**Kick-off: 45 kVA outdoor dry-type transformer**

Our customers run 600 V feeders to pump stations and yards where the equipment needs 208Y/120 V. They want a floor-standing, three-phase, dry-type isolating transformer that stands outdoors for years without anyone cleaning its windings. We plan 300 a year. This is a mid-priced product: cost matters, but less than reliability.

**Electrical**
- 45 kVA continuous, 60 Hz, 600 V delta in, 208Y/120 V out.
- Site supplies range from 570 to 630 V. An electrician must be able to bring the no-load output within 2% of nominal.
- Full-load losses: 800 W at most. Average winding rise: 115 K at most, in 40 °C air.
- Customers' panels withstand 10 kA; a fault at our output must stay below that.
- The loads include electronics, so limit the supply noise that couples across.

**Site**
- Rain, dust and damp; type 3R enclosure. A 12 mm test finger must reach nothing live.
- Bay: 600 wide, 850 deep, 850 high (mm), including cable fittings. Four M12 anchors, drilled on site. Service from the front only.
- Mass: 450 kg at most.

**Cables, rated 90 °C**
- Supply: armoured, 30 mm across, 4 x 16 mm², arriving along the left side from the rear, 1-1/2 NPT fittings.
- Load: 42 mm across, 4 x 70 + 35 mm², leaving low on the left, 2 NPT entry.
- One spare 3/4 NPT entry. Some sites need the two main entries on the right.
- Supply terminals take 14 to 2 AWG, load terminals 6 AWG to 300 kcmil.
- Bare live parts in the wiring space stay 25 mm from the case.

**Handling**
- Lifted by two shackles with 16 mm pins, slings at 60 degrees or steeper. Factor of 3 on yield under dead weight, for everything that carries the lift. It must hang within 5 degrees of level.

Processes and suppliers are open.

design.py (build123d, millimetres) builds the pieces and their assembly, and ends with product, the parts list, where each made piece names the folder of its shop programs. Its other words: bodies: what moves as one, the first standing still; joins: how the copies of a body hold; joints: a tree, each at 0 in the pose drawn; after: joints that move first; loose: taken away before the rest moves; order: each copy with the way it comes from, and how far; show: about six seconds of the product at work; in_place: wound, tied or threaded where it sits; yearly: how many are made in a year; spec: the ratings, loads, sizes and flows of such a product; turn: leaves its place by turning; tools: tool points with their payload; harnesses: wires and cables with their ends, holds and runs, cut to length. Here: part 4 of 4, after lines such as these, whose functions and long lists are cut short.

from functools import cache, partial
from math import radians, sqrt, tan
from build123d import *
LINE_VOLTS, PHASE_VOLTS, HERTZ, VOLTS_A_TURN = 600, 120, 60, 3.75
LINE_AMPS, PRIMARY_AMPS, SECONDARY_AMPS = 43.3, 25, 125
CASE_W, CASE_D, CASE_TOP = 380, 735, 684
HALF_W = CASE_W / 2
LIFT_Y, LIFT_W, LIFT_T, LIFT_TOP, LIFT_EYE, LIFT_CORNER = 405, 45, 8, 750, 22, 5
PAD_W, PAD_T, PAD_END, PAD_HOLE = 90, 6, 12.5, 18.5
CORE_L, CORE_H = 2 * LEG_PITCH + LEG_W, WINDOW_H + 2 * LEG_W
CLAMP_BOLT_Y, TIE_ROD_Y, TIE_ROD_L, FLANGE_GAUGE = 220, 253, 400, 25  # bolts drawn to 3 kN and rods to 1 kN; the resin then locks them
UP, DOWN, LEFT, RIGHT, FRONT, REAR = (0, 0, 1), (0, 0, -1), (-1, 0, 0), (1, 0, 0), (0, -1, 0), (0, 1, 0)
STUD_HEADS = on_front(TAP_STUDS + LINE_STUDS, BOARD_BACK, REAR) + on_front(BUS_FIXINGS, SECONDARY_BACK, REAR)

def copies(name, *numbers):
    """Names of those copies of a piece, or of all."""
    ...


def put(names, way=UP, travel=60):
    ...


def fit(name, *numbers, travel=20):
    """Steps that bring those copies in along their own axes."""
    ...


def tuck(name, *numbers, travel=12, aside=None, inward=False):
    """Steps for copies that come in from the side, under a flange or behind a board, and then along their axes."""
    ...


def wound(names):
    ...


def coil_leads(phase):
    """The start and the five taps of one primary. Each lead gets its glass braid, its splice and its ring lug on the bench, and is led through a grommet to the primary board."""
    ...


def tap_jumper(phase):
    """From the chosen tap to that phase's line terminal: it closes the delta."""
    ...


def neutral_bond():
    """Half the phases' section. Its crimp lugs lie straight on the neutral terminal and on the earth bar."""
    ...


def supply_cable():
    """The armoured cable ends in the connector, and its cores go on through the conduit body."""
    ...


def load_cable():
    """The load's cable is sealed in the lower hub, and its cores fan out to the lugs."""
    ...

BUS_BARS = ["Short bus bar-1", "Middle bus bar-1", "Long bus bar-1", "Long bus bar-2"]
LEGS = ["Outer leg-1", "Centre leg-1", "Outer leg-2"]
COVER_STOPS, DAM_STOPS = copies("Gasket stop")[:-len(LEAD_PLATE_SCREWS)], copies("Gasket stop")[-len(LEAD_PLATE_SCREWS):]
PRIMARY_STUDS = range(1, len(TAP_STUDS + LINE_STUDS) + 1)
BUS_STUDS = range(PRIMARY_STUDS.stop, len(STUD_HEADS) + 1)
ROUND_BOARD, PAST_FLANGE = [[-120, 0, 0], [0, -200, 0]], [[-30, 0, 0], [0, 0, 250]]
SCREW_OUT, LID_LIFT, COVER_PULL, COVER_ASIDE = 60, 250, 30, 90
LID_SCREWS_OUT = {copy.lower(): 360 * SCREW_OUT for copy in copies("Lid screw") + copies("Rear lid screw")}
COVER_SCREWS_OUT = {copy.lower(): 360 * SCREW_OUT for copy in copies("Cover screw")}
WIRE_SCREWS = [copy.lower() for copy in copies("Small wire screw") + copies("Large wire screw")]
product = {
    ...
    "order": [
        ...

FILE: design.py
        {"group": "core and coils", "steps": [
            {"put": ["Yoke-1"]},
            put(LEGS),
            *fit("Yoke liner", 1, 2), put(["Yoke clamp-1"], LEFT), put(["Yoke clamp-2"], RIGHT),
            *fit("Clamp washer", 1, 2), *fit("Clamp bolt", 1, 2), *fit("Clamp washer", 5, 6), *fit("Clamp nut", 1, 2),
            put(copies("Foot pad"), DOWN), put(copies("Core foot"), DOWN), *fit("Foot washer"), *tuck("Foot bolt", travel=20),
            put(copies("Coil block")[:6]), wound(copies("Coil tube")),
            *[put([f"@coil {n}"], UP, CORE_H) for n in (1, 2, 3)],
            put(copies("Leg wedge"), UP, CORE_H),
            put(copies("Shield washer"), LEFT), put(copies("Shield nut"), LEFT), *tuck("Shield bolt", travel=20),
            put(copies("Phase barrier"), UP, CORE_H), put(copies("Coil block")[6:]),
            put(["Top yoke-1"], UP, 100),  # legs and yokes are laced together a few sheets at a time
            put(copies("Tie rod"), UP, TIE_ROD_L), *fit("Tie rod washer", 1, 2, 3, 4), *tuck("Tie rod nut", 1, 2, 3, 4, travel=20),
            put(copies("Yoke liner", 3, 4), UP, 100), put(copies("Yoke clamp", 3, 4), UP, 100), put(["Core earth strap-1"]),
            *fit("Clamp washer", 3, 4), *fit("Clamp bolt", 3, 4), *fit("Clamp washer", 7, 8), *fit("Clamp nut", 3, 4),
            *fit("Tie rod washer", 5, 6, 7, 8), *tuck("Tie rod nut", 5, 6, 7, 8, travel=20),
            put(BUS_BARS, FRONT, 550),  # welded on bare, with their front ends bolted to a jig that spaces and cools them; those ends are then brush tinned
            *fit("Lead comb"), *fit("Comb washer"), *fit("Comb bolt"), *tuck("Comb nut"),
            # The finished leads go down through the comb, splice first. Each tab's end is TIG welded to its blade from the open left side, with chill tongs on the shank
            *[put(list(splice), UP, 100) for splice in zip(copies("Splice blade"), copies("Splice barrel"))],
            put(["@lead plate"], FRONT, 100),  # slid on cold, after the varnish is baked, and taped to the bars until its screws are in
        ]},
        *tuck("Heat barrier", aside=[[30, 0, 0], [0, 0, CASE_TOP]]),
        put(["@core and coils"], UP, CASE_TOP),
        *fit("Hold-down washer"), *fit("Hold-down nut"), *tuck("Strap washer", aside=PAST_FLANGE), *tuck("Strap bolt", travel=20, aside=PAST_FLANGE),
        *fit("Lead plate screw", 1, 2, 3, 4, 5), *tuck("Lead plate screw", 6, 7, 8, 9, 10, travel=25, aside=[[-10, 0, 0], [0, -200, 0]]),
        *fit("Bolt seal"), *fit("Lifting lug"), *fit("Lifting washer"), *fit("Lifting bolt"), *fit("Lifting lock washer", travel=45), *fit("Lifting nut", travel=45),
        put(["Lead bridge-1"], UP, 120), *fit("Bridge washer"), *fit("Bridge bolt"),
        *tuck("Bridge lock washer", travel=16, inward=True), *tuck("Bridge nut", travel=16, inward=True), *fit("Lead grommet"),
        # The seals are gunned through the bulkhead's slot. Board and terminals then hold the bars' ends while the seals cure, and during leak test and pour
        {"put": copies("Bar seal"), "in_place": "poured"},
        {"put": ["Secondary board-1"], "path": [[0, -30, 0], [0, 0, 30], [0, -170, 0]]},
        *fit("Board washer", 5, 6), *fit("Board lock washer", 5, 6), *fit("Board bolt", 5, 6),
        put([*copies("Load terminal"), "Neutral terminal-1"], FRONT, 150),
        *fit("Lap washer"), *tuck("Lap bolt", travel=60, aside=ROUND_BOARD), *fit("Lap lock washer"), *fit("Lap nut"),
        *tuck("Stud washer", *BUS_STUDS, aside=ROUND_BOARD), *tuck("Stud lock washer", *BUS_STUDS, aside=ROUND_BOARD),
        *tuck("Terminal stud", *BUS_STUDS, travel=36, aside=ROUND_BOARD),
        *fit("Stud washer", *[n + len(STUD_HEADS) for n in BUS_STUDS], travel=30), *fit("Stud nut", *BUS_STUDS, travel=30),
        {"put": ["Potting-1"], "in_place": "poured"},
        {"group": "primary board", "steps": [
            {"put": ["Primary board-1"]},
            *fit("Stud washer", *PRIMARY_STUDS), *fit("Stud lock washer", *PRIMARY_STUDS), *fit("Terminal stud", *PRIMARY_STUDS), *fit("Line terminal", travel=30),
            *fit("Stud washer", *[n + len(STUD_HEADS) for n in PRIMARY_STUDS], travel=30), *fit("Stud nut", *PRIMARY_STUDS, travel=30),
            *fit("Small lug washer", 6, 7, 8), *fit("Small lug bolt"), *fit("Small lug", 1, 2, 3),
            *fit("Small lug washer", 1, 2, 3), *fit("Small lug lock washer", 1, 2, 3), *fit("Small lug nut", 1, 2, 3),
        ]},
        *fit("Earth bar", travel=30), *tuck("Bond washer", aside=ROUND_BOARD), *tuck("Bond bolt", travel=30, aside=ROUND_BOARD),
        *tuck("Large lug washer", 5, 6, 7, 8, aside=ROUND_BOARD), *tuck("Large lug bolt", travel=32, aside=ROUND_BOARD), *fit("Large lug", travel=30),
        *fit("Large lug washer", 1, 2, 3, 4), *fit("Large lug lock washer"), *fit("Large lug nut"),
        put(["@primary board"], FRONT, 200),
        *fit("Board washer", 1, 2, 3, 4), *fit("Board lock washer", 1, 2, 3, 4), *fit("Board bolt", 1, 2, 3, 4),
        *fit("Small lug", 4, 5), *fit("Small lug washer", 4, 5), *fit("Small lug lock washer", 4, 5), *fit("Small lug nut", 4, 5),
        *fit("Cable clip"), *fit("Clip washer"), *fit("Clip bolt"),  # left open until its conductor lies in it
        *fit("Ring washer"), *fit("Ring nut"), *tuck("Bond lug", travel=25, aside=[[0, 0, -8], [0, -170, 0]]), *fit("Bond lock washer"), *fit("Bond nut"),
        *[step for name in ("Spare", "Load") for step in fit(f"{name} hub") + tuck(f"{name} locknut", travel=25, aside=[[0, -150, 0]])],
        *fit("Sealing bush"), *fit("Bush ring"), *fit("Bush plate"), *fit("Hub plug"),
        {"group": "supply entry", "steps": [{"put": ["Conduit body-1"]}, put(["Nipple-1"], RIGHT), put(["Outer locknut-1"], RIGHT), put(["Sealing ring-1"], RIGHT)]},
        put(["@supply entry"], LEFT), *tuck("Inner locknut", travel=25, aside=[[0, -150, 0]]), *tuck("Conduit bushing", travel=16, aside=[[0, -150, 0]]), *fit("Cable connector"),
        *fit("Bush screw"),  # drawn up evenly to 1 N m once the cable is through
        *fit("Small wire screw", travel=25), *fit("Large wire screw", travel=40),
        *fit("Conduit gasket"), *fit("Conduit cover"), *fit("Conduit screw"),
        {"group": "cover", "steps": [
            {"put": ["Wiring cover-1"]},
            *fit("Rating plate"), *fit("Small plate"), *fit("Plate rivet"), *fit("Tag tape"), *fit("Equipment tag"),
            *fit("Hazard label"), *fit("Test label"), put(COVER_STOPS, REAR), put(["Cover gasket-1"], REAR),
        ]},
        put(["@cover"], FRONT), *fit("Cover screw"),
        {"group": "lid", "steps": [{"put": ["Lid-1"]}, put(["Lid gasket-1"], DOWN), *fit("Lid label"), *fit("Notice label")]},
        put(["@lid"], UP, 100), *fit("Rear lid screw"), *fit("Lid spacer"), *fit("Lid screw", travel=30),
    ],
    # Supply: 600 V, three phases, 43.3 A from the site's 60 A breaker, by 4 x 16 mm2 to H1, H2, H3 and earth.
    # Primaries: 600 V, 25 A each, by the coil leads; the tap jumpers close the delta, so that the output lags by 30 degrees.
    # Output: 208Y/120 V, 125 A, by bus bars to X1, X2, X3, X0 and on by 4 x 70 mm2 to the site's panel. X0 carries only the unbalance, and is bonded to the case.
    # Earth: both cables' earth cores and the bond meet on the earth bar; the core by its one strap; the three shields by their tails, the lower clamp, the core feet and their studs;
    # lid and cover by their screws, and the entries by their bonding locknuts, on masked seats.
    "harnesses": [*map(coil_leads, range(3)), *map(tap_jumper, range(3)), neutral_bond(), supply_cable(), load_cable()],
    "show": [
        {"move": {**LID_SCREWS_OUT, **COVER_SCREWS_OUT}, "seconds": 1.5},
        {"move": {"lid": LID_LIFT}, "seconds": 1},
        {"move": {"cover.slide": COVER_PULL}, "seconds": 1},
        {"move": {"cover.turn": COVER_ASIDE}, "seconds": 1},
        {"move": {name: 720 for name in WIRE_SCREWS}, "seconds": 1},
        {"move": {name: 0 for name in WIRE_SCREWS}, "seconds": 1},
    ],
    "spec": {
        "grams": 354000,
        "volts": LINE_VOLTS, "amps": LINE_AMPS, "hz": HERTZ, "ka": 6.9, "bil_kv": 10, "watts_lost": 700, "cooling": "AN", "ip": "IP24", "use": "outdoor",
        "size": [None, 755, LIFT_TOP],
        "mates": [["Small lug-1", "lug M6"], ["Large lug-1", "lug M10"], ["Earth stud-1", "stud M6"], ["Bond stud-1", "stud M8"], ["Terminal stud-1", "stud M6"],
                  ["Conduit body-1", "1-1/2 NPT"], ["Load hub-1", "2 NPT"], ["Spare hub-1", "3/4 NPT"]],
        "swap": {"pull": UP, "grip": "Lifting lug-1", "release": "cable lugs and anchor bolts", "live": False, "tools": True},
        # Each lifting lug carries half of 400 kg, times 1.5 for hoisting, on a two-leg sling at 60 degrees: 172 MPa in the lug, and 97 in the rib
        "loads": [{"on": lug, "newtons": 3400, "way": [-side / 2, 0, sqrt(3) / 2], "at": [side * (HALF_W + PAD_T + LIFT_T / 2), LIFT_Y, LIFT_TOP - (LIFT_W - LIFT_EYE) / 2]}
                  for side, lug in zip((-1, 1), copies("Lifting lug"))],
    },
}
